**Background**

Many people want curtains that open and close by themselves, but don't want to replace the rod or run a cable to the window. We need a battery-powered curtain opener that hangs on the existing rod or track and pushes the curtain along it. The kit serves one side-opening curtain and includes a remote control and a solar panel. It is a middle-priced home product, so cost matters in every piece. We mould and assemble small plastic appliances.

**Goals**

- Move a 10 kg curtain on free runners, which drags with about 10 N.
- Cover 2 m in 30 s or less.
- Run for 2.2 h at full load on one charge. Last ten weeks at two 2 m runs a day.
- Regain a day's use from half an hour of direct sun. Also charge from 5 V USB-C.
- Obey a Zigbee home network, the remote control and buttons on the unit, one of which stops it.
- Survive a hand pull on the curtain at any time, and start when tugged.
- Be fitted without tools, with the rod or track left up.

**Constraints**

- Round rods of 20 to 28 mm.
- I-tracks 12.8 to 14 mm wide, with 12 mm or more between flanges.
- U-tracks at least 15 mm wide inside, with a slot of 6.5 to 8 mm and an inner height from just over 7 mm.
- At most 80 mm along the rod, 30 mm before or behind its axis, and 240 mm below its underside.
- The unit weighs at most 300 g.
- Indoors, IP20, up to 50 °C behind glass.
- 50,000 kits a year.
- Our moulds have no unscrewing or collapsing cores. Assembly is by hand, with no measuring or shimming.

# The design

**What the curtain asks of the drive**

The curtain's weight stays on the rod, so the robot only has to overcome 10 N of drag and its own rolling losses. I estimate those losses at 6.1 to 7.6 N, so the wheel must deliver up to 17.6 N. Covering 2 m in 30 s means 67 mm/s. The robot must also grip rods that differ by 8 mm in diameter, and a pull on the curtain must not break the drive.

**A wheel below, rollers above**

A rubber wheel presses on the rod from below, and two hangers carry rollers over the top. A cord drive would need a pulley at the far end of every rod, which is no longer a fitting job without tools.

The wheel has two treads with a 5 mm gap. They cradle a round rod and bridge the slot of a U-track: their crests are 8 mm apart, so they bear on both lips of the widest slot. A single 5 mm wheel would drop into that slot. The gap also holds the last gear, which keeps the drive central.

**Standing the motor up**

A 370 motor with its pinion and encoder magnet is 47 mm long. The body is 38.6 mm wide and 33.7 mm deep inside, so the motor can't lie either way. It stands upright above the cells, and the drive has to turn a corner.

A worm would do that in one stage, but it would lock when someone pulls the curtain. I use a crown gear with spur gears after it:

- Ratio: 36/10 × 41/11 × 32/12 × 23/12 = 68.6. The two idlers only carry the motion up to the wheel.
- Speed: 6,400 / 68.6 = 93 r/min. At a contact radius of about 10.2 mm, that is 100 mm/s.
- Torque: 5 mN m × 68.6 × 0.55 = 0.188 N m, or 18.4 N at the treads. The 55% efficiency is an assumption.

After the worst losses, 10.8 N is left for the curtain. On a 28 mm rod or a flat track the contact radius is 10.5 mm, which leaves 10.3 N.

The driver limits current at 0.2 V / 0.12 ohm = 1.67 A, which puts the peak torque near 0.235 N m. At the wheel gear's 8.05 mm pitch radius, this is 29 N on a tooth. An idler tooth then sees 29 / (4.1 × 0.7 × 0.34) = 30 MPa, under half of acetal's yield of about 65 MPa when cool. The third gear's PA6 pinion takes the same 29 N and has yet to be worked out.

**Clamping every rod size**

The hanger stems click into sockets in 3 mm steps. Steps alone would leave some rods loose, so the sockets also float by 5.5 mm on springs. That is more than one step, so every diameter can be clamped.

Each socket could have its own spring and slide. But a hanger pulls 11.2 mm to the side of its guide post, and 20 N there would cock the slide. I join both sockets in one yoke, so the two moments cancel. Its eyes span 34.6 mm on two 3 mm stainless posts.

The two springs give 1.89 N/mm each. Compressed by 10.6 mm they clamp with 40 N. The range is 31 N at the lower stop to 51 N at the upper. Less the robot's weight, and with an assumed friction of 0.65, the grip is 18 to 32 N.

A pawl in each socket holds the stem. Its pivot lies above and behind its tooth, so load draws the tooth in. A finger pulls its lip backward to release the hanger.

**Hangers for rods and tracks**

The ring hanger has a 32.4 mm bore and is open at the top. The roller's underside is 28.9 mm above the bottom of the bore, so a 28 mm rod fits. The user draws a hairpin clip and a cross pin, passes the jaws over the rod, and puts the roller back. The jaws stand 21.8 mm apart, so thicker rods spring them open.

I-tracks get forks with wheels that face inward. U-tracks get T-shaped hangers, 13.6 mm across the wheels, with necks at most 6 mm wide. A low version with 6.4 mm wheels serves shallow tracks. All share one toothed stem, so the robot needs only one kind of socket.

**Energy and control**

Two 2,000 mAh cells in parallel give 4,000 / 1,350 = 2.96 h at the rated current. Two of 1,500 mAh would give 2.2 h, and the motor alone would use all of it, with nothing left for the electronics or ageing cells.

Standby is estimated at 0.6 mA, or 14 mAh a day. Two runs at 80 mm/s take 50 s, or 19 mAh. The pack therefore lasts about 120 days. A bought 1.5 W panel gives 0.3 A at 5 V, which replaces those 33 mAh in about 7 minutes of full sun.

The main board carries the Zigbee module, a 433 MHz receiver for the remote, the charger and the motor driver. Two Hall latches over a ring magnet count travel and sense the direction of a tug. High current or slow pulses mark the curtain's end.

**Materials and processes at 50,000 a year**

This volume pays for moulds, so most of the pieces that we make are injection moulded, with draft and plain partings.

- Covers, buttons and remote: ABS in white and pale grey, mostly in 1.6 mm walls on the body.
- Gear housing and yoke: PA6-GF30, which holds the shafts and posts under steady load.
- Plastic gears: PA6 and acetal, alternating from the crown gear to the first idler.
- Wheel gear: sintered steel, because the axle's flat passes the whole torque through it.
- Motor pinion: brass, turned and hobbed. Its root is only 4.05 mm across over a 2 mm shaft.
- Posts and hanger pins: cold-headed stainless steel.

Motor, cells, bronze bushes, gear pins, screws, radio module, solar panel and its pads are bought.

The crown mesh is sensitive to depth, and the line can't shim. Two ribs in the front housing crush on the motor plate and press it against the rear housing's floor. The crown lies on a thrust boss, with a pad behind the mesh.

**Cables and order of assembly**

Everything with a lead sits on the back plate. Six wires run from the encoder board and three from the pack, each set to a keyed plug, and a coaxial lead goes to the film aerial. Inside the robot, no cable crosses a moving joint or goes to a cover. Outside, the panel's lead follows the robot. It is 2.3 m long, so that the panel can sit at one end of the 2 m run; a short lead would pull it off its pads.

1. Build the motor with its plate, pinion, encoder board and magnet.
2. Fill the rear housing from the front with pins, gears, motor and wheel, then close it with four screws.
3. Fit pawls, springs and posts to the yoke. A clip on each post makes it a closed unit.
4. Screw the gearbox to the back plate, lay in the pack and the port cover, fit the board and plug in the leads.
5. Push the yoke's posts into their slots and close the head.
6. Lay the buttons in the lower shell, lower the chassis onto them, then snap and screw it shut.

For service, two rear screws and two snaps free the lower shell. The cells lie behind the board, which two more screws release.

**Check against the brief**

- 10 kg curtain, 10 N: 10.3 N on paper, to be tested. This margin is thin, and it rests on the assumed efficiency and losses. If they prove worse, the motor must be stronger.
- 2 m in 30 s: 20 s on a full pack and 25 s at half charge. Half a volt costs 20 mm/s, so below about 3.4 V a run takes over 30 s, and the controller must ask for a charge before that. Near empty is to be tested.
- 2.2 h of running: 2.96 h at the motor on paper. In 2.2 h the motor takes 2.2 × 1,350 = 2,970 mAh, which leaves 1,030 mAh for the electronics and ageing cells; to be tested.
- Ten weeks: about 120 days, to be tested with the real standby current.
- Half an hour of sun: about 7 minutes in full sun; behind glass, to be tested. The panel must stick where the sun reaches its face, such as a side of the window recess. On the wall beside the window, as drawn, it faces the room and misses this need. Slanting sun will do if it gives 33 / (0.5 × 300) = 22% of full sun, which is to be tested too.
- USB-C charging: provided, to be tested with common chargers.
- Zigbee, remote and buttons: Zigbee and buttons are provided, with a stop button in the middle. Radio range is to be tested. The remote isn't complete: its battery, switches and transmitter must still be added to the model.
- Hand pull: the gears can turn back, or the treads slip at up to 32 N, which puts 32 × 10.5 / 8.05 = 42 N on a tooth, or 43 MPa in an idler. Acetal at 50 °C yields little above that, so these teeth must be wider. That shock and the tug start are to be tested.
- Fitting without tools: met for the robot on rods, and for the panel, which sticks on two self-adhesive pads where screws would need tools. Panel and lead weigh about 70 g, which puts 0.7 N on 580 mm² of pad; the hold at 50 °C is to be tested. When the robot stands near the panel, the lead's slack hangs in a loop about 1 m deep. Whether the plug lets go when someone is caught in it is to be tested. Such a loop can strangle a child, so its slack must be taken up out of reach. Missed for some tracks: the forks and the taller T hangers must enter at a track's end, which may have to be opened. Each fork needs one prong that comes off by hand, an extra piece whose joint has to be worked out for the clamp's pull. The low T hangers, whose 6.4 mm wheels pass the slot, should serve all U-tracks, once their drag is measured.
- Rods of 20 to 28 mm: met by geometry. The strain as the jaws pass a 28 mm rod is to be tested.
- I-tracks and U-tracks: the sizes fit, for I-tracks with 14.3 mm between the narrow fork's prongs and 11.5 mm wheels; running is to be tested.
- Size: met, with 72.5 mm along the rod and 25 mm behind its axis at the pin's tip. The pin's head is 22.6 mm in front. The robot hangs 209 mm below the rod, or 217 mm with the port cover open and about 226 mm with the panel's plug in, of the 240 mm allowed.
- 300 g: the robot's pieces add up to about 280 g, 88 g of it cells; to be weighed. Two ring hangers with their rollers and pins add 21 g. If they count, the limit is missed by about 2 g, which the covers must lose; the buyer has yet to say.
- IP20: to be tested with a finger probe. There are no seals.
- 50 °C: to be tested. Heat loosens the rims on the axle, and the rod wedges each outward with up to 7.3 N; their press has to be worked out for creep. Common lithium-ion cells mustn't be charged above 45 °C, so the thermistor must stop the charger there, or cells rated for 50 °C be chosen.
- Moulds and assembly: met, with no threaded or collapsing cores and no shims.
- Cost: not costed; every piece must be priced before moulds are ordered.

Three other weak points remain. At the yoke's lower stop the grip of 18 N barely covers the 17.6 N needed, and friction in the yoke's eyes may take some of it, so the user should squeeze in one more click, with a little over 20 N a hand. Stiffer springs or a higher lower stop must make that click needless. The two idlers run acetal on acetal, which the life test must watch; if they wear, the upper one must change to PA6. There is no brake; only friction in the gears and motor holds the curtain.

The model that follows doesn't yet have the loose prongs, and it still includes the taller T hangers. Both, and the other changes named above, must be settled before it is released.

design.py (build123d, millimetres) builds the pieces and their assembly, and ends with product, the parts list, where each made piece names the folder of its shop programs. Part 1 of 3:

FILE: design.py
"""Retrofit curtain robot with its kit: hangers for rods and tracks, remote control and solar panel."""

import functools
import math

from build123d import *


# Body. Its own frame: x along the rod, y toward the wall, z up from the middle of the bottom face.
LENGTH, HALF, CORNER, WALL, DRAFT = 203, 20.9, 3, 1.6, 0.6
CROWN, FACE, RIM, BACK = -18.5, -15, 16.8, 18.5  # y of the crowned front, the button face, the back plate's two faces
CROWN_R, SCOOP_R, SCOOP_Z = 83, 23, 76
HEAD_SEAM, BACK_SEAM, SEAM = 141, 186.7, 0.15
TREAD_PITCH, TREAD_WIDTH, TREAD_HEIGHT = 3, 0.9, 0.16
BUTTON_D, BUTTON_FLANGE, BUTTON_TRAVEL, BUTTON_PLAY = 12.1, 14, 0.25, 0.25
GATE_NOTCH = (0.5, 1.3)  # depth and half width of the notch in a button's flange that its gate lies in
BUTTON_Y, BUTTON_Z = FACE + WALL + BUTTON_PLAY, [21.5 + 16.8 * k for k in range(3)]
FLOOR_HALF, FLOOR_FRONT, FLOOR_TOP = 17.3, -9, 2.1
BARB, BARB_Y = 0.65, (10.4, 13)
TAB_HALF, TAB_LENGTH, TAB_Y, TAB_RECESS, TAB_NECK = 4.5, 8.2, -1.85, 0.8, 2
TAB_NOSE, TAB_LEDGE = 0.6, 1.2  # the nose at the tab's tip, and the ledge in the shell that it catches on
PLUG_HALF, PLUG_Y = 6.4, (-10.5, -3.5)  # room for the body of a USB Type-C plug, 12.35 x 6.5
HEAD_SCREWS = [(-14, 194.7), (14, 194.7)]
MOUNT_SCREWS = [(-12, 178.3), (12, 178.3)]
SHELL_SCREWS = [(13, 129), (-13, 116.3)]
SCREW_SEAT, SCREW_BOSS, SCREW_HOLE, PILOT, BOSS_D = 16.6, 15, 2.5, 1.85, 4.6

# Drive wheel and gear train. Teeth, pins and housing
TRACK_Y, WHEEL_Z = -3, 199
WHEEL_D, RIM_D, TYRE_WIDTH, TREAD_CREST, WHEEL_GAP = 21, 17.4, 4.5, 1.5, 5
AXLE_D, AXLE_FLAT, JOURNAL_D, BUSH_D, BUSH_LENGTH, CHEEK = 5, 1.5, 3, 5, 3, 7.5
RIM_PRESS = 0.09  # keeps a rim on the axle against the rod's wedging, also when it is damp and warm
AXLE_SHOULDER, AXLE_END, JOURNAL_R, GEAR_PLAY = CHEEK - 0.2, CHEEK + BUSH_LENGTH - 0.3, JOURNAL_D / 2 - 0.02, 0.08
SHIFT, BACKLASH = 0.3, 0.12  # in modules; the pinions are shifted
MOTOR_TEETH, CROWN_TEETH, CROWN_PINION, SECOND_TEETH, PINION_TEETH, THIRD_TEETH, IDLER_TEETH, WHEEL_TEETH = 10, 36, 11, 41, 12, 32, 24, 23
FINE, MIDDLE, COARSE = 0.5, 0.6, 0.7  # modules
UPPER_IDLER_Z = WHEEL_Z - COARSE * (WHEEL_TEETH + IDLER_TEETH) / 2
LOWER_IDLER_Z = UPPER_IDLER_Z - COARSE * IDLER_TEETH
THIRD_Z = LOWER_IDLER_Z - COARSE * ((IDLER_TEETH + PINION_TEETH) / 2 + SHIFT)
SECOND_Z = THIRD_Z - MIDDLE * ((THIRD_TEETH + PINION_TEETH) / 2 + SHIFT)
CROWN_Z = SECOND_Z - FINE * ((SECOND_TEETH + CROWN_PINION) / 2 + SHIFT)
CROWN_Y, SECOND_Y, THIRD_Y, IDLER_Y = (9.05, 0.6), (5.7, -0.9), (2.5, -5.4), (-0.95, -5.05)  # rear and front face
SECOND_WIDTH, THIRD_WIDTH = 2.7, 3.1  # of their wheels
CROWN_PINION_Y, CROWN_BACK, CROWN_SEAT, CROWN_PAD = 2.6, 0.3, 0.02, 0.08  # end of its pinion; step from hub to disc; play behind the hub and behind the mesh
GEAR_PINS = [(CROWN_Z, CROWN_Y), (SECOND_Z, SECOND_Y), (THIRD_Z, THIRD_Y), (LOWER_IDLER_Z, IDLER_Y), (UPPER_IDLER_Z, IDLER_Y)]
PIN_D, PIN_LENGTH, PIN_TIP, PIN_SEAT, GEAR_BORE, GEAR_HUB, END_PLAY = 2, 14, -7.7, 2.1, 2.15, 2.6, 0.15
GEAR_WEB, IDLER_RECESS = 1.6, 1  # web of a compound gear; depth of the recess in each face of an idler
RUNNING = 0.2  # play of a moulded hole on its pin
CASE_FRONT, CASE_REAR, CASE_WALL, CASE_HALF, CASE_LOW, CASE_TOP, COLLAR_HALF = -14.4, 10.8, 1.4, 12.5, 108.3, 191.9, 10.6
CASE_SCREWS = [*((x, (UPPER_IDLER_Z + LOWER_IDLER_Z) / 2) for x in (-8.9, 8.9)), *((-x, z) for x, z in SHELL_SCREWS)]

# Motor, encoder, cells and main board.
MOTOR_D, MOTOR_LENGTH, MOTOR_Y, MOTOR_Z = 24.4, 30.8, 4, 110
MOTOR_BOSS, MOTOR_HOLES, MOTOR_TAGS, SHAFT_D = 6.4, 8.5, 9, 2  # face of a 370 motor
PLATE_HALF, PLATE_Y, PLATE_T, PLATE_CRUSH = 14, (-6, CASE_REAR - CASE_WALL), 1.2, 0.05
PINION_Z, PINION_WIDTH, WASHER_T = CROWN_Z - 10.75, 4, 1
ENCODER_D, ENCODER_T, ENCODER_Z, MAGNET_Z = 22, 1.2, 78, 73.2
ENCODER_PADS = [(15.2, 2 * k - 1) for k in range(6)]  # on an ear beside the motor
CELL_D, CELL_LENGTH, CELL_SHOULDER, CELL_X, CELL_Y, CELL_Z, STRAP_T = 18.4, 65, 63.8, 9.3, 5.6, 5.3, 0.2
BULKHEAD_Z = (CELL_Z + CELL_LENGTH + STRAP_T + 0.15, 72.4)
GUARD_Y, GUARD_Z = -1, (24, 40)
BOARD_HALF, BOARD_Z, BOARD_BACK, BOARD_T = 16.5, (2.3, 87), -8.6, 1.2
BOARD_FRONT = BOARD_BACK - BOARD_T
BOARD_SCREWS = [(x, 73.9) for x in (-13.8, 13.8)]
BOARD_RESTS = [(x, z) for z in (18.5, 51) for x in (-13.3, 13.3)]
BOARD_NOTCH = (-13.2, 5.9, 13.2)  # for the pack's lead: its floor, lower and upper end
USB_Z, DRIVE_PLUG, PACK_PLUG, PLUG_PITCH = 4.6, (8.5, 83), (-8.8, 9.7), 1.5
RADIO, RADIO_SOCKET, FILM_Z, COIL_FOOT = (2.6, 69), (-4.6, 4.9), (135, 144), (-14.6, 82.5)  # Zigbee module and the two aerials
PADS = [(x, z) for z in (22, 58) for x in (-10.8, 10.8)]

# The two sockets and their clamp. The bar that joins them, posts, springs and pawls
SOCKET_X, SOCKET_Z, SOCKET_HALF, SOCKET_Y, SOCKET_HEIGHT = 27, 153, 5, (-6, 12), 31
NECK_Z, NECK_BACK, NECK_WALL, FLOAT = (166.4, 174.4), 2.1, 2.1, (-2.5, 3)
BAR_Y, BAR_Z = (-8.6, -6.3), (152.2, 168.2)  # y from the track
POST_X, POST_D, POST_Z, POST_LENGTH, COLLAR_D, COLLAR_T = 15.8, 3, 134.3, 57.6, 5.6, 0.9
LUG_Z, LUG_T, LUG_END = (133.8, 189.3), 2.7, 18.9
CLIP_Z, CLIP_T, CLIP_GROOVE = LUG_Z[0] + LUG_T + 0.2, 0.6, 2.3  # E-clip DIN 6799
EYE_R, EYE_LOW, EYE_LENGTH = 2.9, CLIP_Z + CLIP_T - FLOAT[0], 4.5
SPRING_TOP = LUG_Z[1] - COLLAR_T
CLAMP_SPRING = dict(wire=0.7, outer=5.6, active_coils=11, free_length=24.6, fitted_length=SPRING_TOP - NECK_Z[1])
PAWL_Y, PAWL_Z, PAWL_WIDTH, PAWL_ARM, PAWL_SWING, PAWL_SEAT, CHAMBER_BACK = 8.3, 23.1, 4, 10, (-2, 7), (6.2, 15.1), 10.6
PAWL_SPRING = dict(wire=0.4, outer=3.2, active_coils=4, free_length=5.8, fitted_length=CHAMBER_BACK - PAWL_SEAT[0])

# Hangers, each from the foot of its stem.
STEM_HALF, STEM_ROOT, STEM_THICK, CHANNEL_HALF, WEB, STEM_PLAY = 4, 3, 3, 1.75, 1.6, 0.1
TOOTH_PITCH, STEM_TEETH = 3, 8
RING_Y, RING_BORE, RING_OUTER, RING_WALL, JAW_GAP, JAW_TOP, JAW_HALF, ROLLER_Y = 67.9, 16.2, 21.4, 1.5, 10.9, 24.5, 9.25, 16.9
ROLLER_HALF, ROLLER_WAIST, ROLLER_END, ROLLER_SEAT = 9.6, 4.2, 5.2, 5
CROSS_PIN = dict(d=3, length=46.4, head_d=5, head=1.2)
CLIP_AT = 44.1
FORK_LOW, FORK_WALL, TRACK_AXIS = 46.1, 2.6, 62.3
NARROW_FORK, WIDE_FORK = (7.15, 68.2), (7.5, 69)  # half gap and height: for I-track 12.8 to 14 wide and 12 or more between its flanges, and for a taller one 14 wide
TRACK_WHEEL_D, LARGE_WHEEL_D, LOW_WHEEL_D, FORK_HUB = 11.5, 14, 6.4, 3.8
WHEEL_GATE = (3.8, 1.3)  # radius and height of the gate on a track wheel's side, off the tread
T_HALF, T_HUB = 3, (-2, 1.7)  # 13.6 over the hubs, for U-track 15 wide with a slot of 6.5 to 8
FORK_PIN, FORK_JOURNAL, FORK_FLARE = dict(d=3, head_d=4, head=0.7), (2.4, FORK_HUB + 0.3), (3.7, 0.35, 1.6)
T_AXLE = dict(d=2, length=12.9, head_d=3.2, head=0.6)

# Remote control; its thickness and inside
REMOTE_L, REMOTE_W, REMOTE_T, REMOTE_WALL, REMOTE_TOP, REMOTE_FLOOR = 96, 26, 11, 1.1, 1.2, 1.4
REMOTE_BOARD_Z, REMOTE_BOARD_T, REMOTE_SEAT = 2.9, 1, 1.75
REMOTE_SCREWS = [-41, 2.2, 42.5]
KEY_START, KEY_PITCH, KEY_SPINE, KEY_Y, KEY_ROOT = -23.4, 7.35, 3, 9.6, 0.92
KEY_SWITCH, KEY_PLAY, KEY_TRAVEL = 2.5, 0.15, 0.15  # height of a switch, play above it, its stroke
KEY_SWING = math.degrees((KEY_PLAY + KEY_TRAVEL) / (KEY_Y - KEY_SPINE))
KEY_SLOT = 1  # wide enough for a blade of the mould
KEY_X = [KEY_START + KEY_PITCH * (k + 0.5) for k in range(4)]
LID_START = KEY_START + 4 * KEY_PITCH + KEY_SLOT / 2
LID_TONGUE = 1.8  # how far the battery lid reaches under the key plate

# Solar panel, and where the kit hangs on the wall.
PANEL_W, PANEL_H, PANEL_T, PANEL_X, PANEL_Z = 70, 174, 3, -78.2, 124.7
PANEL_BOX, BOX_LOW, PANEL_FEET, PANEL_PAD = 8, -30, (-83.8, 83.8), (58, 5, 1)
LEAD_X, LEAD_R, LEAD_PITCH, LEAD_QUARTERS, LEAD_END = -95, 28, 3.4, 34, 14  # the panel's lead, 2.3 m, wound beside it in 8.5 turns round its plug
LEAD_LOW = -LEAD_R - LEAD_PITCH * LEAD_QUARTERS / 4
LIFT, WALL_Y, REMOTE_AT = 30, 40, (89.8, 184.7)
ROD_D, ROD_ENDS, ROD_Z = 20, (-140, 190), 218.7  # the room's rod
RING_Z = ROD_Z + ROD_D / 2 + ROLLER_WAIST - ROLLER_Y

CUT = Mode.SUBTRACT
SIDES = (-1, 1)


# ---------------------------------------------------------------- profiles and drafted features

def outline(points):
    return Face(Wire.make_polygon(points))


def mirrored(points):
    """A profile from the points of its right half."""
    return outline([*points, *((-x, y) for x, y in reversed(points) if x)])


def rect(x0, x1, y0, y1, low=0, high=None):
    """A rectangle with its lower and upper corners rounded."""
    face = outline([(min(x0, x1), y0), (max(x0, x1), y0), (max(x0, x1), y1), (min(x0, x1), y1)])
    for radius, y in ((low, y0), (low if high is None else high, y1)):
        if radius:
            face = face.fillet_2d(radius, [v for v in face.vertices() if abs(v.Y - y) < 1e-6])
    return face


def disc(d, x=0, y=0):
    return Face(Wire.make_circle(d / 2, Plane((x, y, 0))))


def prism(profile, axis, start, end, draft=DRAFT):
    """The profile drawn along an axis from one level to another, narrowing by the draft. Along Y it lies in x, z; along X in y, z."""
    plane, sense = {"X": (Plane.YZ, 1), "Y": (Plane.XZ, -1), "Z": (Plane.XY, 1)}[axis]
    rise = (end - start) * sense
    solid = Solid.extrude(profile, (0, 0, rise))
    if draft:
        sides = [f for f in solid.faces() if f.bounding_box().size.Z > abs(rise) / 2]
        solid = solid.draft(sides, Plane((0, 0, 0), z_dir=(0, 0, rise)), draft)
    return solid.moved(Location(plane.offset(start * sense)))


def pull(profiles, axis, start, end, draft=DRAFT, mode=Mode.ADD):
    """A drafted boss, rib or pocket on the piece that is being built."""
    add([prism(p, axis, start, end, draft) for p in (profiles if isinstance(profiles, list) else [profiles])], mode=mode)


def pull_both(profiles, axis, middle, low, high, draft=DRAFT, mode=Mode.ADD):
    """The same to both sides of a parting."""
    for end in (low, high):
        pull(profiles, axis, middle, end, draft, mode)


def turn(points, mode=Mode.ADD, at=Location()):
    """A profile of (radius, z) revolved about z."""
    add(Solid.revolve(outline([(r, 0, z) for r, z in points]), 360, Axis.Z).moved(at), mode=mode)


def discs(d, places):
    return [disc(d, *p) for p in places]


def pilots(places, mouth, end, d=PILOT):
    """Holes along y for thread-forming screws and for pins, each with a lead-in; the deep ones are drafted."""
    pull(discs(d, places), "Y", mouth, end, 0.5 if abs(end - mouth) > 7 else 0, CUT)
    pull(discs(d + 0.6, places), "Y", mouth, mouth + math.copysign(0.4, end - mouth), 40, CUT)


# ---------------------------------------------------------------- covers

def crowned(inset):
    """All that lies behind the crowned front."""
    return prism(disc(2 * (CROWN_R - inset), 0, CROWN + CROWN_R), "Z", -10, LENGTH + 10, 0)


def scoop(inset):
    """All that lies before the button face and the hollow that sweeps up from it."""
    with BuildSketch() as side:
        with Locations((FACE - SCOOP_R, SCOOP_Z)):
            Circle(SCOOP_R + inset)
            Rectangle(2 * (SCOOP_R + inset), SCOOP_Z + 10, align=(Align.CENTER, Align.MAX))
    return prism(side.face(), "X", -2 * HALF, 2 * HALF, 0)


def shell_skin(inset, top):
    return (prism(rect(inset - HALF, HALF - inset, inset, top, CORNER - inset, 0), "Y", RIM, CROWN - 1) & crowned(inset)) - scoop(inset)


def shell_room():
    """The inside of the lower shell, the notch in its bottom that the back plate's floor fills, room for the charging plug, and the ledge for its cover."""
    room = shell_skin(WALL, HEAD_SEAM + 5)
    room = room.solid().fillet(0.6, [e for e in room.edges() if e.center().Y < FACE + WALL + 0.1 and e.center().Z < HEAD_SEAM and (abs(e.center().X) > HALF - 4 or e.center().Z < WALL + 1)])
    return [room, prism(rect(-FLOOR_HALF, FLOOR_HALF, -4, 4), "Y", RIM, FLOOR_FRONT, 0.5), prism(rect(-PLUG_HALF, PLUG_HALF, -4, 4), "Y", FLOOR_FRONT + 1, PLUG_Y[0], 0.5),
            prism(rect(-TAB_HALF - 0.3, TAB_HALF + 0.3, TAB_LEDGE, 4), "Y", PLUG_Y[0] + 0.5, PLUG_Y[0] - TAB_NOSE - 0.3, 0.5)]


def snap_notch(side):
    return rect(side * (FLOOR_HALF - 0.6), side * (FLOOR_HALF + BARB + 0.1), BARB_Y[0] - 0.2, BARB_Y[1] + 0.1)


def post_keepers(lug):
    """Two ribs of a cover that shut the guide posts into their slots"""
    middle = lug + LUG_T / 2
    pull([rect(s * (POST_X - 1.5), s * (HALF - 1.1), middle - 0.6, middle + 0.6) for s in SIDES], "Y", CROWN + 2.6, TRACK_Y - POST_D / 2 - 0.05, 0.5)


def make_lower_shell():
    inner = FACE + WALL
    with BuildPart() as shell:
        add(shell_skin(0, HEAD_SEAM))
        fillet([e for e in shell.edges() if e.center().Y < FACE + 0.1 and e.center().Z < HEAD_SEAM - 1 and (abs(e.center().X) > HALF - 2 or e.center().Z < 1)], 0.4)
        add(shell_room(), mode=CUT)
        pull([snap_notch(s) for s in SIDES], "Z", -1, FLOOR_TOP + 0.3, 0, CUT)
        # Button holes, and two ribs that keep the buttons from turning.
        pull([disc(BUTTON_D + 0.5, 0, z) for z in BUTTON_Z], "Y", FACE, inner, 1, CUT)
        guide = BUTTON_FLANGE / 2 + 0.1
        pull([rect(s * guide, s * (guide + 1), BUTTON_Z[0] - 7, BUTTON_Z[2] + 7) for s in SIDES], "Y", inner, inner + 1.5, 1)
        # Rests that the main board is pressed against, and bosses for the two long screws
        pull(discs(3.8, BOARD_RESTS), "Y", inner, BOARD_FRONT)
        pull(discs(1.8, BOARD_RESTS), "Y", BOARD_FRONT, inner, mode=CUT)
        post_keepers(LUG_Z[0])
        pull(discs(BOSS_D, SHELL_SCREWS), "Y", CROWN + 2, TRACK_Y, 0.5)
        pilots(SHELL_SCREWS, TRACK_Y, FACE)
    return shell.part


def head_skin(inset, low):
    return prism(rect(inset - HALF, HALF - inset, low, LENGTH - inset, 0, CORNER - inset), "Y", RIM, CROWN - 1) & crowned(inset)


def head_room():
    """The inside of the head cover, its cut-back sides, the slots beside the sockets and the notch for the wheel."""
    wide, top = HALF + 4, BACK_SEAM + SEAM
    room = head_skin(WALL, HEAD_SEAM - 8)
    return [room.solid().fillet(0.6, [e for e in room.edges() if e.center().Y < FACE + 1 and e.center().Z > HEAD_SEAM]),
            prism(rect(-wide, wide, HEAD_SEAM - 8, top), "Y", RIM, TRACK_Y - 0.1, 0.5),
            prism(rect(-wide, wide, SOCKET_Z - 1, top - 0.4), "Y", TRACK_Y, TRACK_Y - 2.3, 0.5),
            prism(rect(-wide, wide, NECK_Z[0] + FLOAT[0] - 0.5, NECK_Z[1] + FLOAT[1] + 0.5), "Y", TRACK_Y, TRACK_Y + SOCKET_Y[0] - 0.4, 0.5),
            prism(rect(-COLLAR_HALF - 0.45, COLLAR_HALF + 0.45, LENGTH - 5, LENGTH + 4), "Y", RIM, CASE_FRONT - 0.15, 0.5)]


def tread():
    """The relief on the head: rows of small ridges that lean left and right in turn."""
    half = TREAD_PITCH / 2
    foot = Wire.make_polygon([(-half, 0, -0.04), (0, -TREAD_WIDTH / 2, -0.04), (half, 0, -0.04), (0, TREAD_WIDTH / 2, -0.04)])
    ridge = Solid.make_loft([foot, Vertex(0, 0, TREAD_HEIGHT)], ruled=True)
    for row in range(39):
        for column in range(13 - row % 2):
            angle = math.degrees((column - 6 + row % 2 / 2) * TREAD_PITCH / CROWN_R)
            yield ridge.moved(Pos(0, CROWN + CROWN_R, HEAD_SEAM + 2.3 + row * half) * Rot(Z=angle) * Pos(0, -CROWN_R, 0) * Rot(X=90) * Rot(Z=45 if row % 2 else -45))


TONGUE = (7, HEAD_SEAM - 3.5, CROWN + WALL + 0.4, CROWN + WALL + 1.7)  # half width, lower end, front, back


def make_head_cover():
    half, low, front, back = TONGUE
    with BuildPart() as head:
        add(head_skin(0, HEAD_SEAM + SEAM / 3))
        fillet([e for e in head.edges() if e.center().Y < FACE and e.center().Z > HEAD_SEAM + 1], 0.4)
        add(head_room(), mode=CUT)
        # A tongue that goes behind the lower shell, and two screw bosses
        root = HEAD_SEAM + 0.3
        pull(outline([(CROWN + 1, root), (front, root), (front, low), (back, low), (back, root + 2), (CROWN + 1, root + 2)]), "X", -half, half, 0)
        pull(discs(BOSS_D, HEAD_SCREWS), "Y", CROWN + 2, TRACK_Y, 0.5)
        pilots(HEAD_SCREWS, TRACK_Y, FACE)
        post_keepers(LUG_Z[1])
        add(list(tread()))
    return head.part


def sunk_screws(places):
    """Bosses and counterbores that sink the rear screws flush."""
    pull(discs(7.2, places), "Y", RIM, SCREW_BOSS, 1)
    pull(discs(4.8, places), "Y", BACK, SCREW_SEAT, 1, CUT)
    pull(discs(SCREW_HOLE, places), "Y", SCREW_SEAT, SCREW_BOSS, 1, CUT)


def make_head_back():
    with BuildPart() as back:
        pull(rect(-HALF, HALF, BACK_SEAM + SEAM, LENGTH, 0.5, CORNER), "Y", RIM, BACK, 1)
        fillet(back.faces().sort_by(Axis.Y)[-1].edges(), 0.4)
        # The tongue closes the wheel's notch behind the gear housing.
        pull(rect(-COLLAR_HALF - 0.3, COLLAR_HALF + 0.3, LENGTH - WALL, LENGTH), "Y", RIM, CASE_REAR + 0.2)
        pull([rect(s * 17.95, s * (HALF - WALL - 0.1), BACK_SEAM + 1, 190.5) for s in SIDES], "Y", RIM, SCREW_BOSS, 1)
        sunk_screws(HEAD_SCREWS)
    return back.part


def groove(side):
    """One of the two long grooves in the back."""
    return outline([(side * x, z) for x, z in ((17, 5), (17, 109.5), (15, 109.5), (15, 88), (12.3, 88), (12.3, 83.5), (15, 83.5), (15, 57), (12.3, 52), (12.3, 5))])


def make_back_plate():
    inside, rail = HALF - WALL - 0.1, 15.5
    with BuildPart() as plate:
        pull(rect(-HALF, HALF, 0, BACK_SEAM, CORNER), "Y", RIM, BACK, 1)
        fillet(plate.faces().sort_by(Axis.Y)[-1].edges(), 0.4)
        # Rails inside, behind the grooves; they also locate the shell.
        pull([outline([(s * x, z) for x, z in ((inside, 3.4), (inside, 111), (13.5, 111), (13.5, 89.5), (10.8, 89.5), (10.8, 82), (13.5, 82), (13.5, 57.5), (10.8, 52.5), (10.8, 3.4))]) for s in SIDES], "Y", RIM, rail, 1)
        pull([rect(s * 17.9, s * inside, 120, HEAD_SEAM - 2) for s in SIDES], "Y", RIM, rail, 1)
        pull([groove(s) for s in SIDES], "Y", BACK, RIM + 0.1, 1, CUT)
        # Side walls of the head, with the notches whose upper ends stop the sockets.
        pull([rect(s * (HALF - WALL), s * HALF, HEAD_SEAM + SEAM, BACK_SEAM) for s in SIDES], "Y", RIM, TRACK_Y + 0.1, 0.5)
        pull(rect(-HALF - 1, HALF + 1, NECK_Z[0] + FLOAT[0] - 0.5, NECK_Z[1] + FLOAT[1]), "Y", TRACK_Y, TRACK_Y + NECK_BACK + 0.3, 0, CUT)
        # Floor, with two barbs, the mouth of the charging socket, a recess that lets the plug go fully home, and a slot and a recess for its cover.
        pull(rect(0.2 - FLOOR_HALF, FLOOR_HALF - 0.2, 0.1, FLOOR_TOP), "Y", RIM, FLOOR_FRONT + 0.15, 0.5)
        root, tip = FLOOR_HALF - 0.4, FLOOR_HALF + BARB - 0.2
        pull([outline([(s * root, BARB_Y[0]), (s * tip, BARB_Y[1] - 0.5), (s * tip, BARB_Y[1]), (s * root, BARB_Y[1])]) for s in SIDES], "Z", 0.3, FLOOR_TOP - 0.2, 0)
        pull(rect(-4.8, 4.8, -1, 3), "Y", FLOOR_FRONT, -5.2, 1, CUT)
        pull(rect(-PLUG_HALF, PLUG_HALF, -1, TAB_RECESS + 0.05), "Y", FLOOR_FRONT, PLUG_Y[1], 0.5, CUT)
        pull(rect(-TAB_NECK - 0.15, TAB_NECK + 0.15, -1, 3), "Y", -5.2, TAB_Y + 1, 1, CUT)
        pull(rect(0.15 - TAB_HALF, TAB_HALF - 0.15, -1, TAB_RECESS), "Y", PLUG_Y[1], TAB_Y + 1, 0.5, CUT)
        # A rib that backs the cover's head and hooks over it
        pull(rect(-0.7, 0.7, FLOOR_TOP - 0.3, FLOOR_TOP + 2.7), "Y", RIM, TAB_Y + 1, 0.5)
        pull(rect(-0.5, 0.5, FLOOR_TOP + 1.45, FLOOR_TOP + 2.5), "Y", TAB_Y + 1, TAB_Y - 1.5, 0.5)
        # Saddles for the cells, and ribs on the floor that they stand on; the main board's foot lies on the ribs' ends
        pull([rect(-16.5, 16.5, z, z + 1.2) for z in (17, 61)], "Y", RIM, 10.5)
        pull([disc(CELL_D + 0.1, s * CELL_X, CELL_Y) for s in SIDES], "Z", 10, 70, 0, CUT)
        pull([rect(s * x, s * (x + 1.4), FLOOR_TOP - 0.5, CELL_Z - STRAP_T + 0.05) for s in SIDES for x in (5.6, 10.8)], "Y", RIM, BOARD_BACK, 0.5)
        # A bulkhead between cells and motor, braced by two gussets, with two posts for the main board
        pull([rect(x - 0.7, x + 0.7, z, CASE_LOW - 3) for x, z in BOARD_SCREWS], "Y", RIM, CELL_Y + 1.5, 0.5)
        pull(outline([(CELL_Y + 1, BOARD_SCREWS[0][1]), (rail - 0.3, CASE_LOW), (CELL_Y + 1, CASE_LOW)]), "X", -HALF, HALF, 0, CUT)
        pull(rect(-15, 15, *BULKHEAD_Z), "Y", RIM, CELL_Y - CELL_D / 2, 0.5)
        pull(discs(3.9, BOARD_SCREWS), "Y", RIM, BOARD_BACK, 0.5)
        pilots(BOARD_SCREWS, BOARD_BACK, BOARD_BACK + 5, 1.35)
        # Six small slots.
        pull([rect(s * 8.7, s * 9.9, z, z + 4.6) for s in SIDES for z in (25.2, 40)], "Y", BACK, RIM, 1, CUT)
        pull([outline([(s * x, z) for x, z in ((12.2, 66), (12.2, 70.6), (11, 70.6), (11, 67.4), (9.8, 67.4), (9.8, 66))]) for s in SIDES], "Y", BACK, RIM, 1, CUT)
        sunk_screws(MOUNT_SCREWS + SHELL_SCREWS)
    return plate.part


def button(mark_r, mark_y, mark_angle):
    """A dished cap with a grooved arc, on a square flange with a pip for its switch; z points out of the shell.
    The flange has play behind the shell, so that no tolerance can hold the switch pressed; a notch keeps its gate's stub off the guide ribs, whichever way it is put in."""
    top, dish, (notch, notch_half) = WALL + BUTTON_PLAY + 0.2, 0.4, GATE_NOTCH
    radius = ((BUTTON_D / 2 - 0.3) ** 2 + dish ** 2) / (2 * dish)
    half = BUTTON_FLANGE / 2
    with BuildPart() as cap:
        pull(disc(BUTTON_D + 0.1), "Z", 0, top, 1)
        with Locations((0, 0, top - dish + radius)):
            Sphere(radius, rotation=(90, 0, 0), mode=CUT)
        with BuildSketch(Plane.XZ.offset(-mark_y)):
            Polygon((mark_r - 0.6, top), (mark_r, top - dish - 0.45), (mark_r + 0.6, top), align=None)
        revolve(axis=Axis((0, mark_y, 0), (0, 0, 1)), revolution_arc=mark_angle, mode=CUT)
        pull(rect(-half, half, -half, half, 2), "Z", 0, -1.1, 1)
        pull(rect(-notch_half, notch_half, half - notch, half + 1), "Z", 0, -1.1, -1, CUT)
        pull(disc(2.6), "Z", -1.1, BUTTON_Y - (BOARD_FRONT - 1.5), 1)
    return cap.part


def make_arrow_button():
    return button(2.5, -0.3, 180)


def make_stop_button():
    return button(1.7, 0, 360)


def make_port_cover():
    """Hangs open under the floor; folded forward, it covers the socket, and the nose at its tip snaps over the ledge in the shell."""
    front, end = TAB_Y - 0.5, TAB_NOSE - TAB_LENGTH
    with BuildPart() as cover:
        pull(rect(-TAB_HALF, TAB_HALF, end, TAB_RECESS, 0.2, 0), "Y", TAB_Y + 0.9, front, 1)
        pull(rect(0.05 - TAB_HALF, TAB_HALF - 0.05, -TAB_LENGTH, end + 1.1, 0.6, 0), "Y", front, front - 0.85, 15)
        pull(rect(-TAB_NECK, TAB_NECK, 0, FLOOR_TOP), "Y", TAB_Y + 0.9, TAB_Y - 0.1, 1)
        pull(rect(-4.3, 4.3, FLOOR_TOP - 0.1, FLOOR_TOP + 1.3), "Y", TAB_Y + 0.9, -5.3, 1)
    return cover.part


# ---------------------------------------------------------------- gear housing

def case_half():
    """The outer edge of the housing's right half, from the channel for the motor plate upward."""
    return [(12.6, CASE_LOW), (15.8, CASE_LOW), (15.8, 112.9), (13.2, 112.9), (13.2, 120), (CASE_HALF, 122), (CASE_HALF, CASE_TOP)]


def pin_end(faces):
    """The y of a pin's rear end: it is centred on its gear, as far as the yoke's bar allows."""
    return max((sum(faces) + PIN_LENGTH) / 2, PIN_TIP + PIN_LENGTH)


def case_tray(outer, way):
    """Floor, side walls, collar round the wheel and bearing bosses of one half; way leads from its outer face to the split."""
    floor, cheek, inner = outer + way * CASE_WALL, TRACK_Y - way * CHEEK, CASE_HALF - CASE_WALL
    low, high = MOTOR_Z - 0.06, MOTOR_Z + PLATE_T + 0.06
    notch = [(11.4, MOTOR_Z + 0.2), (11.4, CASE_LOW)] if way < 0 else []
    pull(mirrored([*notch, *case_half(), (COLLAR_HALF, CASE_TOP), (COLLAR_HALF, LENGTH - 0.1)]), "Y", outer, floor, 0.5)
    wall = [*case_half(), (inner, CASE_TOP), (inner, 121.5), (11.6, 119.5), (11.6, high), (PLATE_HALF + 0.1, high), (PLATE_HALF + 0.1, low), (12.6, low)]
    pull([outline([(s * x, z) for x, z in wall]) for s in SIDES], "Y", outer, TRACK_Y, 0.5)
    pull(rect(-COLLAR_HALF, COLLAR_HALF, LENGTH - 0.1 - CASE_WALL, LENGTH - 0.1), "Y", outer, cheek, 0.5)
    pull(disc(7.4, 0, WHEEL_Z), "Y", floor, cheek, 0.5)
    pull(disc(BUSH_D - 0.04, 0, WHEEL_Z), "Y", cheek, cheek - way * BUSH_LENGTH, 0, CUT)
    pull(disc(BUSH_D + 0.5, 0, WHEEL_Z), "Y", cheek, cheek - way * 0.3, 44, CUT)
    pull(disc(JOURNAL_D + 0.7, 0, WHEEL_Z), "Y", outer, cheek - way * BUSH_LENGTH, 1, CUT)
    for z, faces in GEAR_PINS:
        thrust = faces[way > 0] - way * END_PLAY
        if abs(thrust - floor) > 0.1:
            pull(disc(4.6, 0, z), "Y", floor, thrust, 0.5)
    pull(discs(BOSS_D + 0.2, CASE_SCREWS), "Y", outer, TRACK_Y, 0.5)


def make_rear_housing():
    floor = CASE_REAR - CASE_WALL
    tubes = HEAD_SCREWS + SHELL_SCREWS
    with BuildPart() as case:
        case_tray(CASE_REAR, -1)
        # The crown gear is drawn against its thrust boss, where its teeth push it; a pad behind the mesh keeps it from tipping.
        # So the mesh opens by 0.08 at most, and its contact ratio stays at 1.28 or more.
        pull(disc(4.2, 0, CROWN_Z), "Y", floor, CROWN_Y[0] + CROWN_SEAT, 0.5)
        pull(rect(-2, 2, CROWN_Z - 10, CROWN_Z - 8.4, 0.5), "Y", floor, CROWN_Y[0] - CROWN_BACK + CROWN_PAD, 5)
        # Four lugs, with slots that the guide posts are pushed into from the front, 0.04 tight.
        mouth, seat = TRACK_Y - POST_D / 2, POST_D / 2 - 0.02
        for s in SIDES:
            pull([rect(s * (CASE_HALF - 0.8), s * (CASE_HALF + 1), z, z + LUG_T - 0.2) for z in LUG_Z], "Y", CASE_REAR, TRACK_Y, 0.5)
            pull([rect(s * (CASE_HALF + 0.1), s * LUG_END, z - 0.1, z + LUG_T + 0.1) for z in LUG_Z], "Y", CASE_REAR, mouth, 0.5)
            slot = rect(s * POST_X - seat, s * POST_X + seat, mouth, TRACK_Y + POST_D / 2, 0, seat - 0.01)
            lead_in = outline([(s * POST_X - seat - 0.4, mouth), (s * POST_X + seat + 0.4, mouth), (s * POST_X, mouth + seat + 0.4)])
            pull([slot, lead_in], "Z", LUG_Z[0] - 0.5, LUG_Z[1] + LUG_T + 0.2, 0, CUT)
        # Tubes for the long screws, and two bosses that the back plate is screwed to.
        pull_both(discs(BOSS_D + 0.2, tubes), "Y", CASE_REAR, TRACK_Y, SCREW_BOSS, 0.5)
        pull([rect(x - 0.7, x + 0.7, LUG_Z[1] + 2, z) for x, z in HEAD_SCREWS], "Y", CASE_REAR, TRACK_Y + POST_D, 0.5)
        pull_both(discs(BOSS_D, MOUNT_SCREWS), "Y", CASE_REAR, floor - 2.8, SCREW_BOSS, 0.5)
        pilots(MOUNT_SCREWS, SCREW_BOSS, floor - 1.5)
        pull_both(discs(SCREW_HOLE, tubes), "Y", CASE_REAR, TRACK_Y, SCREW_BOSS, -0.5, CUT)
        pull(discs(SCREW_HOLE, CASE_SCREWS), "Y", CASE_REAR, TRACK_Y, -0.5, CUT)
        # Blind seats that, with those of the other half, shut the gear pins in; behind them the bosses are cored, or go on outside.
        for z, faces in GEAR_PINS:
            back = pin_end(faces) + 1.4
            if back > CASE_REAR + 0.5:
                pull(disc(4.6, 0, z), "Y", CASE_REAR, back, 1)
            elif back < floor:
                pull(disc(2.2, 0, z), "Y", CASE_REAR, back, 1, CUT)
            pilots([(0, z)], faces[0] + (CROWN_SEAT if z == CROWN_Z else END_PLAY), pin_end(faces), PIN_SEAT)
    return case.part


RECESS_Y, RECESS_Z = TRACK_Y + BAR_Y[1] + 0.3, (BAR_Z[0] + FLOAT[0] - 0.4, BAR_Z[1] + FLOAT[1] + 0.4)


def bar_recess():
    """The room in the housing's front in which the yoke's bar travels."""
    return prism(rect(-CASE_HALF - 3, CASE_HALF + 3, *RECESS_Z), "Y", CASE_FRONT, RECESS_Y, 3)


def make_front_housing():
    floor = CASE_FRONT + CASE_WALL
    with BuildPart() as case:
        case_tray(CASE_FRONT, 1)
        pull(rect(0.5 - CASE_HALF, CASE_HALF - 0.5, RECESS_Z[0] - CASE_WALL, RECESS_Z[1] + CASE_WALL), "Y", floor, RECESS_Y + CASE_WALL, 2)
        add(bar_recess(), mode=CUT)
        # Two ribs, whose ridges crush on the motor plate's edge and clamp it against the rear half's floor.
        ribs = [rect(s * 8, s * 9.5, CASE_LOW + 0.4, MOTOR_Z + PLATE_T + 1.4) for s in SIDES]
        pull(ribs, "Y", floor, PLATE_Y[0] - 0.4, 0.5)
        pull([rect(s * 8.1, s * 9.4, CASE_LOW + 0.5, MOTOR_Z + PLATE_T + 1.3) for s in SIDES], "Y", PLATE_Y[0] - 0.4, PLATE_Y[0] + PLATE_CRUSH, 45)
        pilots(CASE_SCREWS, TRACK_Y, floor, 1.9)
        for z, faces in GEAR_PINS:
            tip = pin_end(faces) - PIN_LENGTH
            pilots([(0, z)], faces[1] - END_PLAY, tip - 0.3, PIN_SEAT)
            pull(disc(2.2, 0, z), "Y", CASE_FRONT, tip - 1.7, 1, CUT)
        # Open slots that the shell's two bosses pass through.
        for x, z in SHELL_SCREWS:
            slot = rect(x - math.copysign(2.5, x), x + math.copysign(8, x), z - 2.5, z + 2.5, 2.4)
            pull(slot, "Y", CASE_FRONT, TRACK_Y, -0.5, CUT)
    return case.part


# ---------------------------------------------------------------- gears and wheel

def spur(module, teeth, shift=0.0, phase=0.0):
    """An involute gear's outline, 20 degrees, with a tooth at the angle phase."""
    pitch = module * teeth / 2
    base, tip, root = pitch * math.cos(math.radians(20)), pitch + module * (1 + shift), pitch - module * (1.25 - shift)
    involute = lambda r: math.sqrt(max((r / base) ** 2 - 1, 0)) - math.acos(min(base / r, 1))
    half = lambda r: (math.pi / 2 + 2 * shift * math.tan(math.radians(20)) - BACKLASH) / teeth + involute(pitch) - involute(r)
    start, edges = max(base, root), []
    for k in range(teeth):
        at = lambda r, side, k=k: Vector(r, 0).rotate(Axis.Z, phase + 360 * k / teeth + math.degrees(side * half(r)))
        for side in SIDES:
            edges.append(Edge.make_three_point_arc(at(start, side), at((start + tip) / 2, side), at(tip, side)))
            if start > root:
                edges.append(Edge.make_line(at(root, side), at(start, side)))
        edges += [Edge.make_line(at(tip, -1), at(tip, 1)), Edge.make_line(at(root, 1), at(root, -1, k + 1))]
    return Face(Wire(edges))


def gap_down(teeth):
    return -90 + 180 / teeth


def gear_bore(length):
    turn([(0, 0), (GEAR_BORE / 2 + 0.3, 0), (GEAR_BORE / 2, 0.3), (GEAR_BORE / 2, length), (0, length)], CUT)


def web_recess(inner, outer, start, end):
    pull(disc(2 * outer) - disc(2 * inner), "Z", start, end, 2, CUT)


def crown_tooth(root, tip):
    """One tooth of the crown, whose flanks lean more toward the rim so that they roll on a plain pinion."""
    pitch, sections = FINE * CROWN_TEETH / 2, []
    involute = lambda a: math.tan(a) - a
    axis = CROWN_Y[0] - MOTOR_Y
    for r in (pitch - 0.2, pitch + 0.5, pitch + 1.2):
        angle, rolling = math.acos(pitch * math.cos(math.radians(20)) / r), r * MOTOR_TEETH / CROWN_TEETH
        pinion = 2 * rolling * ((math.pi / 2 + 2 * SHIFT * math.tan(math.radians(20))) / MOTOR_TEETH + involute(math.radians(20)) - involute(angle))
        half = lambda z: min((2 * math.pi * r / CROWN_TEETH - pinion - BACKLASH * FINE) / 2 + (axis - z - rolling) * math.tan(angle), 0.7)
        sections.append(Wire.make_polygon([(r, -half(root), root), (r, half(root), root), (r, half(tip), tip), (r, -half(tip), tip)]))
    return Solid.make_loft(sections, ruled=True)


CROWN_DISC = FINE * CROWN_TEETH + 2.6
CROWN_ROOT = CROWN_Y[0] - MOTOR_Y - FINE * (MOTOR_TEETH / 2 + SHIFT + 1.25)


def make_crown_gear():
    """Its hub runs on past the pinion, for a long bearing."""
    length, pinion, root, tip = CROWN_Y[0] - CROWN_Y[1], CROWN_Y[0] - CROWN_PINION_Y, CROWN_ROOT, CROWN_ROOT + 2.15 * FINE
    with BuildPart() as gear:
        pull(disc(CROWN_DISC), "Z", root, CROWN_BACK, 1)
        pull(disc(5), "Z", CROWN_BACK, 0, 5)
        with PolarLocations(0, CROWN_TEETH, gap_down(CROWN_TEETH)):
            add(crown_tooth(root, tip))
        pull(spur(FINE, CROWN_PINION, SHIFT, 90), "Z", root, pinion, 0)
        pull(disc(4.4), "Z", pinion, length, 1)
        gear_bore(length)
    return gear.part


def compound_gear(faces, module, teeth, width, pinion_module):
    """A wheel with the next stage's pinion on its face."""
    length = faces[0] - faces[1]
    with BuildPart() as gear:
        pull(spur(module, teeth, 0, gap_down(teeth)), "Z", 0, width, 0)
        web_recess(GEAR_HUB, module * (teeth / 2 - 1.25) - 1.6, 0, width - GEAR_WEB)
        pull(spur(pinion_module, PINION_TEETH, SHIFT, 90), "Z", width, length, 0)
        gear_bore(length)
    return gear.part


def make_second_gear():
    return compound_gear(SECOND_Y, FINE, SECOND_TEETH, SECOND_WIDTH, MIDDLE)


def make_third_gear():
    return compound_gear(THIRD_Y, MIDDLE, THIRD_TEETH, THIRD_WIDTH, COARSE)


def make_idler():
    width = IDLER_Y[0] - IDLER_Y[1]
    with BuildPart() as gear:
        pull(spur(COARSE, IDLER_TEETH, 0, gap_down(IDLER_TEETH)), "Z", 0, width, 0)
        web_recess(GEAR_HUB, 5.7, 0, IDLER_RECESS)
        web_recess(GEAR_HUB, 5.7, width, width - IDLER_RECESS)
        gear_bore(width)
    return gear.part


def flatted(play=0.0):
    """The axle's section."""
    return (disc(AXLE_D + play) - rect(-3, 3, AXLE_FLAT + play / 2, 3)).face()


def make_wheel_gear():
    with BuildPart() as gear:
        pull(spur(COARSE, WHEEL_TEETH, 0, gap_down(WHEEL_TEETH)), "Z", -WHEEL_GAP / 2, WHEEL_GAP / 2, 0)
        pull(flatted(GEAR_PLAY), "Z", -WHEEL_GAP / 2, WHEEL_GAP / 2, 0, CUT)
    return gear.part


def make_axle():
    half = [(JOURNAL_R - 0.3, AXLE_END), (JOURNAL_R, AXLE_END - 0.3), (JOURNAL_R, AXLE_SHOULDER), (AXLE_D / 2 - 0.2, AXLE_SHOULDER), (AXLE_D / 2, AXLE_SHOULDER - 0.2)]
    with BuildPart() as axle:
        turn([(0, AXLE_END), *half, *((r, -z) for r, z in reversed(half)), (0, -AXLE_END)])
        pull(rect(-3, 3, AXLE_FLAT, 3), "Z", -AXLE_END, AXLE_END, 0, CUT)
    return axle.part


def rim_blank():
    """The rim's outside, with eight keys for the tyre; z runs outward from the gear."""
    with BuildPart() as rim:
        Cylinder(RIM_D / 2, TYRE_WIDTH, align=(Align.CENTER, Align.CENTER, Align.MIN))
        with PolarLocations(RIM_D / 2, 8):
            Box(1.2, 1.4, 2.8, align=(Align.CENTER, Align.CENTER, Align.MIN))
    return rim.part


def make_rim():
    with BuildPart() as rim:
        add(rim_blank())
        web_recess(4.2, RIM_D / 2 - 1.4, 0, TYRE_WIDTH - 1.5)
        pull(flatted(-RIM_PRESS), "Z", 0, TYRE_WIDTH, 0, CUT)
        turn([(0, 0), (AXLE_D / 2 + 0.3, 0), (AXLE_FLAT - 0.1, 0.8), (0, 0.8)], CUT)
    return rim.part


def make_tyre():
    """Its inner edge slopes, so that the two tyres cradle a round rod."""
    r = WHEEL_D / 2
    with BuildPart() as tyre:
        turn([(RIM_D / 2, 0), (r - 0.45, 0), (r, TREAD_CREST), (r - 0.03, TYRE_WIDTH - 0.5), (r - 0.5, TYRE_WIDTH), (RIM_D / 2, TYRE_WIDTH)])
        add(rim_blank(), mode=CUT)
    return tyre.part


def make_axle_bush():
    r = BUSH_D / 2
    with BuildPart() as bush:
        turn([(JOURNAL_D / 2, 0), (r, 0), (r, BUSH_LENGTH - 0.2), (r - 0.2, BUSH_LENGTH), (JOURNAL_D / 2, BUSH_LENGTH)])
    return bush.part


# ---------------------------------------------------------------- motor and encoder, from the motor's face

def make_motor_can():
    with BuildPart() as can:
        Cylinder(MOTOR_D / 2, MOTOR_LENGTH, align=(Align.CENTER, Align.CENTER, Align.MAX))
        fillet(can.edges().filter_by(GeomType.CIRCLE), 0.6)
        pull(disc(MOTOR_BOSS), "Z", -MOTOR_LENGTH - 1, 1.5, 0)
        pull([rect(s * MOTOR_TAGS - 0.2, s * MOTOR_TAGS + 0.2, -0.7, 0.7) for s in SIDES], "Z", -MOTOR_LENGTH, -MOTOR_LENGTH - 3.2, 0)
        turn([(0, -2), (5, -2), (5, -6), (8.4, -6), (8.4, 2.5 - MOTOR_LENGTH), (0, 2.5 - MOTOR_LENGTH)], CUT)
        pull(disc(SHAFT_D + 0.08), "Z", -MOTOR_LENGTH - 1, 1.5, 0, CUT)
        pull([disc(3, s * MOTOR_HOLES) for s in SIDES], "Z", 0, -4.5, 0, CUT)
    return can.part


def make_motor_shaft():
    """With its armature and commutator."""
    r, low, seat = SHAFT_D / 2, MAGNET_Z - MOTOR_Z - 0.2, PINION_Z - MOTOR_Z
    high = seat + PINION_WIDTH + 0.5
    with BuildPart() as shaft:
        turn([(0, low), (r - 0.2, low), (r, low + 0.2), (r, seat), (r + 0.01, seat), (r + 0.01, seat + PINION_WIDTH), (r - 0.2, high), (0, high)])
        turn([(0, -2.1), (2, -2.1), (2, -6.5), (8, -7.5), (8, -22), (2.5, -23), (2.5, 2.6 - MOTOR_LENGTH), (0, 2.6 - MOTOR_LENGTH)])
    return shaft.part


def make_motor_pinion():
    with BuildPart() as pinion:
        pull(spur(FINE, MOTOR_TEETH, SHIFT), "Z", 0, PINION_WIDTH, 0)
        pull(disc(SHAFT_D), "Z", 0, PINION_WIDTH, 0, CUT)
    return pinion.part


PLATE_HOLES = [(0, MOTOR_BOSS + 0.05), (-MOTOR_HOLES, 3.2), (MOTOR_HOLES, 3.2)]


def make_motor_plate():
    with BuildPart() as plate:
        with BuildSketch():
            add(rect(-PLATE_HALF, PLATE_HALF, PLATE_Y[0] - MOTOR_Y, PLATE_Y[1] - MOTOR_Y, 1))
            add([disc(d, x) for x, d in PLATE_HOLES], mode=CUT)
        extrude(amount=PLATE_T)
    return plate.part


def make_encoder_board():
    """The lead is soldered into an ear, on the side away from the magnet."""
    (x, low), (_, high) = ENCODER_PADS[0], ENCODER_PADS[-1]
    with BuildPart() as board:
        with BuildSketch() as plan:
            Circle(ENCODER_D / 2)
            add(rect(0, x + 1.7, low - 1.7, high + 1.7, 1))
            fillet([v for v in plan.vertices() if abs(math.hypot(v.X, v.Y) - ENCODER_D / 2) < 0.01 and v.X > 0 and v.Y < 0], 1)
            Circle(2, mode=CUT)
            with Locations((-MOTOR_TAGS, 0), (MOTOR_TAGS, 0)):
                Circle(0.8, mode=CUT)
        extrude(amount=ENCODER_T)
    return board.part


def make_encoder_magnet():
    with BuildPart() as magnet:
        turn([(SHAFT_D / 2 + 0.02, 0), (6, 0), (6, 2), (SHAFT_D / 2 + 0.02, 2)])
    return magnet.part


# ---------------------------------------------------------------- cells, main board and what sits on it

def make_cell():
    r = CELL_D / 2
    with BuildPart() as cell:
        turn([(0, 0), (r - 0.4, 0), (r, 0.5), (r, CELL_SHOULDER - 0.5), (r - 0.4, CELL_SHOULDER), (3.3, CELL_SHOULDER), (3.3, CELL_LENGTH), (0, CELL_LENGTH)])
    return cell.part


def make_cell_insulator():
    """Lies between a cell's rim and the plus strap."""
    with BuildPart() as ring:
        turn([(5, 0), (8.8, 0), (8.8, 0.3), (5, 0.3)])
    return ring.part


def make_cell_strap():
    with BuildPart() as strap:
        pull(rect(-CELL_X - 3, CELL_X + 3, -3, 3, 1), "Z", 0, STRAP_T, 0)
    return strap.part


def make_protection_module():
    """Lies in the groove between the two cells."""
    half = CELL_X - math.sqrt((CELL_D / 2) ** 2 - (CELL_Y - GUARD_Y - 1) ** 2)
    with BuildPart() as module:
        Box(2 * half, 2, GUARD_Z[1] - GUARD_Z[0], align=(Align.CENTER, Align.CENTER, Align.MIN))
    return module.part


PAD = (8, 10, 6)  # 6 thick, squeezed to 5 between board and cells, two on each cell

def make_cell_pad():
    with BuildPart() as pad:
        pull(rect(-PAD[0] / 2, PAD[0] / 2, -PAD[1] / 2, PAD[1] / 2, 1), "Z", 0, PAD[2], 0)
    return pad.part


def make_main_board():
    with BuildPart() as board:
        with BuildSketch():
            add(rect(-BOARD_HALF, BOARD_HALF, *BOARD_Z, 1))
            add(rect(-BOARD_HALF - 2, *BOARD_NOTCH, 1), mode=CUT)
            with Locations(*BOARD_SCREWS):
                Circle(1.1, mode=CUT)
            with Locations(COIL_FOOT):
                Circle(0.4, mode=CUT)
        extrude(amount=BOARD_T)
    return board.part


def make_radio_module():
    """From the middle of its pads; the aerial's socket stands in a corner of the shield."""
    x, y = RADIO_SOCKET
    with BuildPart() as module:
        pull(rect(-6.6, 6.6, -5.6, 6.9), "Z", 0, 0.8, 0)
        pull(rect(-6.1, 6.1, -5.1, 6.4), "Z", 0.8, 2.4, 0)
        pull(rect(-7, x + 2, y - 2, 7), "Z", 0.8, 2.4, 0, CUT)
        pull(disc(1.4, x, y), "Z", 0.8, 1.7, 0)
    return module.part


def make_aerial_plug():
    with BuildPart() as plug:
        pull(rect(-1, 1, -1, 2.4, 0.9, 0.3), "Z", 0, 1.3, 0)
        pull(disc(1.38), "Z", 0, 0.8, 0, CUT)
    return plug.part


def make_film_aerial():
    with BuildPart() as film:
        pull(rect(-9, 9, 0, FILM_Z[1] - FILM_Z[0], 1), "Z", 0, 0.2, 0)
    return film.part


def make_coil_aerial():
    """From its hole in the board, y up; its leg lies on the board as far as the edge."""
    foot = BOARD_Z[1] + 1.7 - COIL_FOOT[1]
    with BuildPart() as aerial:
        with BuildLine() as leg:
            FilletPolyline((0, 0, -BOARD_T - 0.3), (0, 0, 0.26), (0, foot + 0.5, 0.26), radius=0.4)
        with BuildSketch(Plane.XY.offset(-BOARD_T - 0.3)):
            Circle(0.25)
        sweep(path=leg.line)
        pull((disc(4.6, -0.9, 2.1) - disc(3.6, -0.9, 2.1)).face(), "Y", foot, foot + 17, 0)
    return aerial.part


def make_switch_body():
    with BuildPart() as body:
        pull(rect(-2.6, 2.6, -2.6, 2.6, 1), "Z", 0, 1.1, 0)
        pull(disc(2.1), "Z", 1.1, 0.3, 0, CUT)
    return body.part


def make_switch_plunger():
    with BuildPart() as plunger:
        pull(disc(2), "Z", 0.3 + BUTTON_TRAVEL, 1.5, 0)
    return plunger.part


def make_charging_socket():
    """USB Type-C receptacle, mouth 8.4 x 2.6 toward +y."""
    with BuildPart() as socket:
        pull(rect(-4.47, 4.47, 0, 3.2, 1.3), "Y", -3.4, 3.4, 0)
        pull(rect(-4.2, 4.2, 0.3, 2.9, 1.1), "Y", -2.6, 3.4, 0, CUT)
        pull(rect(-3.3, 3.3, 1.25, 1.95), "Y", -2.6, 2, 0)
    return socket.part


def plug_section(ways, tight=0.0):
    """With a key on one side."""
    half = PLUG_PITCH * (ways - 1) / 2 + 0.8 + tight
    return outline([(-half, 0.3), (half, 0.3), (half, 1.7), (-half - 0.7, 1.7), (-half - 0.7, 1.1), (-half, 1.1)])


def board_socket(ways):
    half = PLUG_PITCH * (ways - 1) / 2 + 2.6
    with BuildPart() as socket:
        pull(rect(-half, half, -2.8, 3.3), "Z", 0, 2, 0)
        pull(plug_section(ways), "Y", -1.5, 3.3, 0, CUT)
    return socket.part


PLUG_END = 5


def lead_plug(ways):
    with BuildPart() as plug:
        pull(plug_section(ways, 0.02), "Y", -1.5, PLUG_END, 0)
    return plug.part


def make_drive_socket():
    return board_socket(6)


def make_drive_plug():
    return lead_plug(6)


def make_pack_socket():
    return board_socket(4)


def make_pack_plug():
    return lead_plug(4)


# ---------------------------------------------------------------- sockets and their yoke, from the track's plane at the sockets' foot

YOKE_PARTING, NOTCH_TOP = BAR_Z[1] - SOCKET_Z, 9.2


def stem_way():
    return rect(-STEM_THICK - STEM_PLAY, STEM_THICK + STEM_PLAY, -STEM_HALF - STEM_PLAY, STEM_HALF + STEM_PLAY)


def pawl_chamber():
    half = PAWL_WIDTH / 2 + 0.4
    return prism(rect(-half, half, STEM_HALF - 0.5, CHAMBER_BACK + 0.15), "Z", 0, SOCKET_HEIGHT - 1.6, 0.5)


def pawl_pin_hole(side):
    """With a lead-in on the outer side."""
    mouth = side * (SOCKET_HALF + 0.1)
    return [prism(disc(PIN_D - 0.05, PAWL_Y, PAWL_Z), "X", -SOCKET_HALF, SOCKET_HALF, 0), prism(disc(PIN_D + 0.8, PAWL_Y, PAWL_Z), "X", mouth, mouth - side * 0.7, 40)]


def socket(side):
    with BuildPart() as block:
        pull_both(rect(-SOCKET_HALF, SOCKET_HALF, *SOCKET_Y, 1), "Z", YOKE_PARTING, 0, SOCKET_HEIGHT, 0.5)
        # The stem's way, with a lead-in.
        pull_both(stem_way(), "Z", YOKE_PARTING, 0, SOCKET_HEIGHT, -0.5, CUT)
        pull(stem_way(), "Z", SOCKET_HEIGHT - 0.8, SOCKET_HEIGHT, -40, CUT)
        # The pawl's chamber, the notch for its tail and the hole for its pin.
        add(pawl_chamber(), mode=CUT)
        pull(rect(-PAWL_WIDTH / 2 - 0.35, PAWL_WIDTH / 2 + 0.35, CHAMBER_BACK - 1, SOCKET_Y[1] + 1), "Z", 0, NOTCH_TOP, 0.5, CUT)
        add(pawl_pin_hole(side), mode=CUT)
    return block.part


def eye_window(side, back=EYE_R + 0.5):
    """The room between the upper and the lower eye on a post."""
    low, high = EYE_LOW + EYE_LENGTH - SOCKET_Z, NECK_Z[0] - 0.5 - SOCKET_Z
    spread = (back - BAR_Y[1]) * math.tan(math.radians(0.5))
    return prism(rect(side * (POST_X - EYE_R - 0.8 - spread), side * (POST_X + EYE_R + 0.8 + spread), low - spread, high + spread), "Y", back, BAR_Y[1], 0.5)


def make_socket_yoke():
    """Both sockets are one moulding. A bar before the gears joins them, so that the two hangers' pulls balance and neither cocks
    nor swivels it; it runs on two posts, by a short eye at each end of each."""
    neck, low = [z - SOCKET_Z for z in NECK_Z], EYE_LOW - SOCKET_Z
    blocks = [socket(s) for s in SIDES]
    with BuildPart() as yoke:
        pull(rect(EYE_R - POST_X - 1, POST_X - EYE_R + 1, *BAR_Y), "Z", YOKE_PARTING, BAR_Z[0] - SOCKET_Z, 0.5)
        for s, block in zip(SIDES, blocks):
            with Locations((s * SOCKET_X, 0)):
                add(block)
            pull_both(rect(s * (POST_X - EYE_R), s * (POST_X + EYE_R), BAR_Y[0], EYE_R, 0, EYE_R - 0.1), "Z", YOKE_PARTING, low, neck[1], 0.5)
            add(eye_window(s), mode=CUT)
            # The neck is two walls; the front one is flush with the socket's face.
            walls = [(SOCKET_Y[0], SOCKET_Y[0] + NECK_WALL), (NECK_BACK - NECK_WALL, NECK_BACK)]
            pull_both([rect(s * (POST_X + 1.8), s * (SOCKET_X - SOCKET_HALF + 1.4), *wall) for wall in walls], "Z", YOKE_PARTING, *neck, 0.5)
            for mouth, end in ((neck[1], neck[0] - 1), (low, low + EYE_LENGTH + 0.5)):
                pull(disc(POST_D + RUNNING, s * POST_X), "Z", mouth, end, 0, CUT)
                pull(disc(POST_D + RUNNING + 0.5, s * POST_X), "Z", mouth, mouth + math.copysign(0.35, end - mouth), 40, CUT)
                pull(rect(s * (POST_X - 1.2), s * (POST_X + 1.2), BAR_Y[1] + 0.2, -3.1, 0.5), "Z", mouth, end, 0.5, CUT)
    return yoke.part


def post_profile(groove=CLIP_GROOVE):
    r, neck, collar, end = POST_D / 2, CLIP_Z - POST_Z, SPRING_TOP - POST_Z, POST_LENGTH
    notch = [(r, neck), (groove / 2, neck), (groove / 2, neck + CLIP_T + 0.05), (r, neck + CLIP_T + 0.05)] if groove else []
    return [(0, 0), (r - 0.3, 0), (r, 0.4), *notch, (r, collar - 1.4), (2, collar - 0.9), (2, collar), (COLLAR_D / 2, collar), (COLLAR_D / 2, collar + COLLAR_T),
            (r, collar + COLLAR_T), (r, end - 0.3), (r - 0.2, end), (0, end)]


def make_guide_post():
    """Its collar seats the spring and its clip stops the yoke, so that yoke, springs and posts go into the housing as one unloaded unit."""
    with BuildPart() as post:
        turn(post_profile())
    return post.part
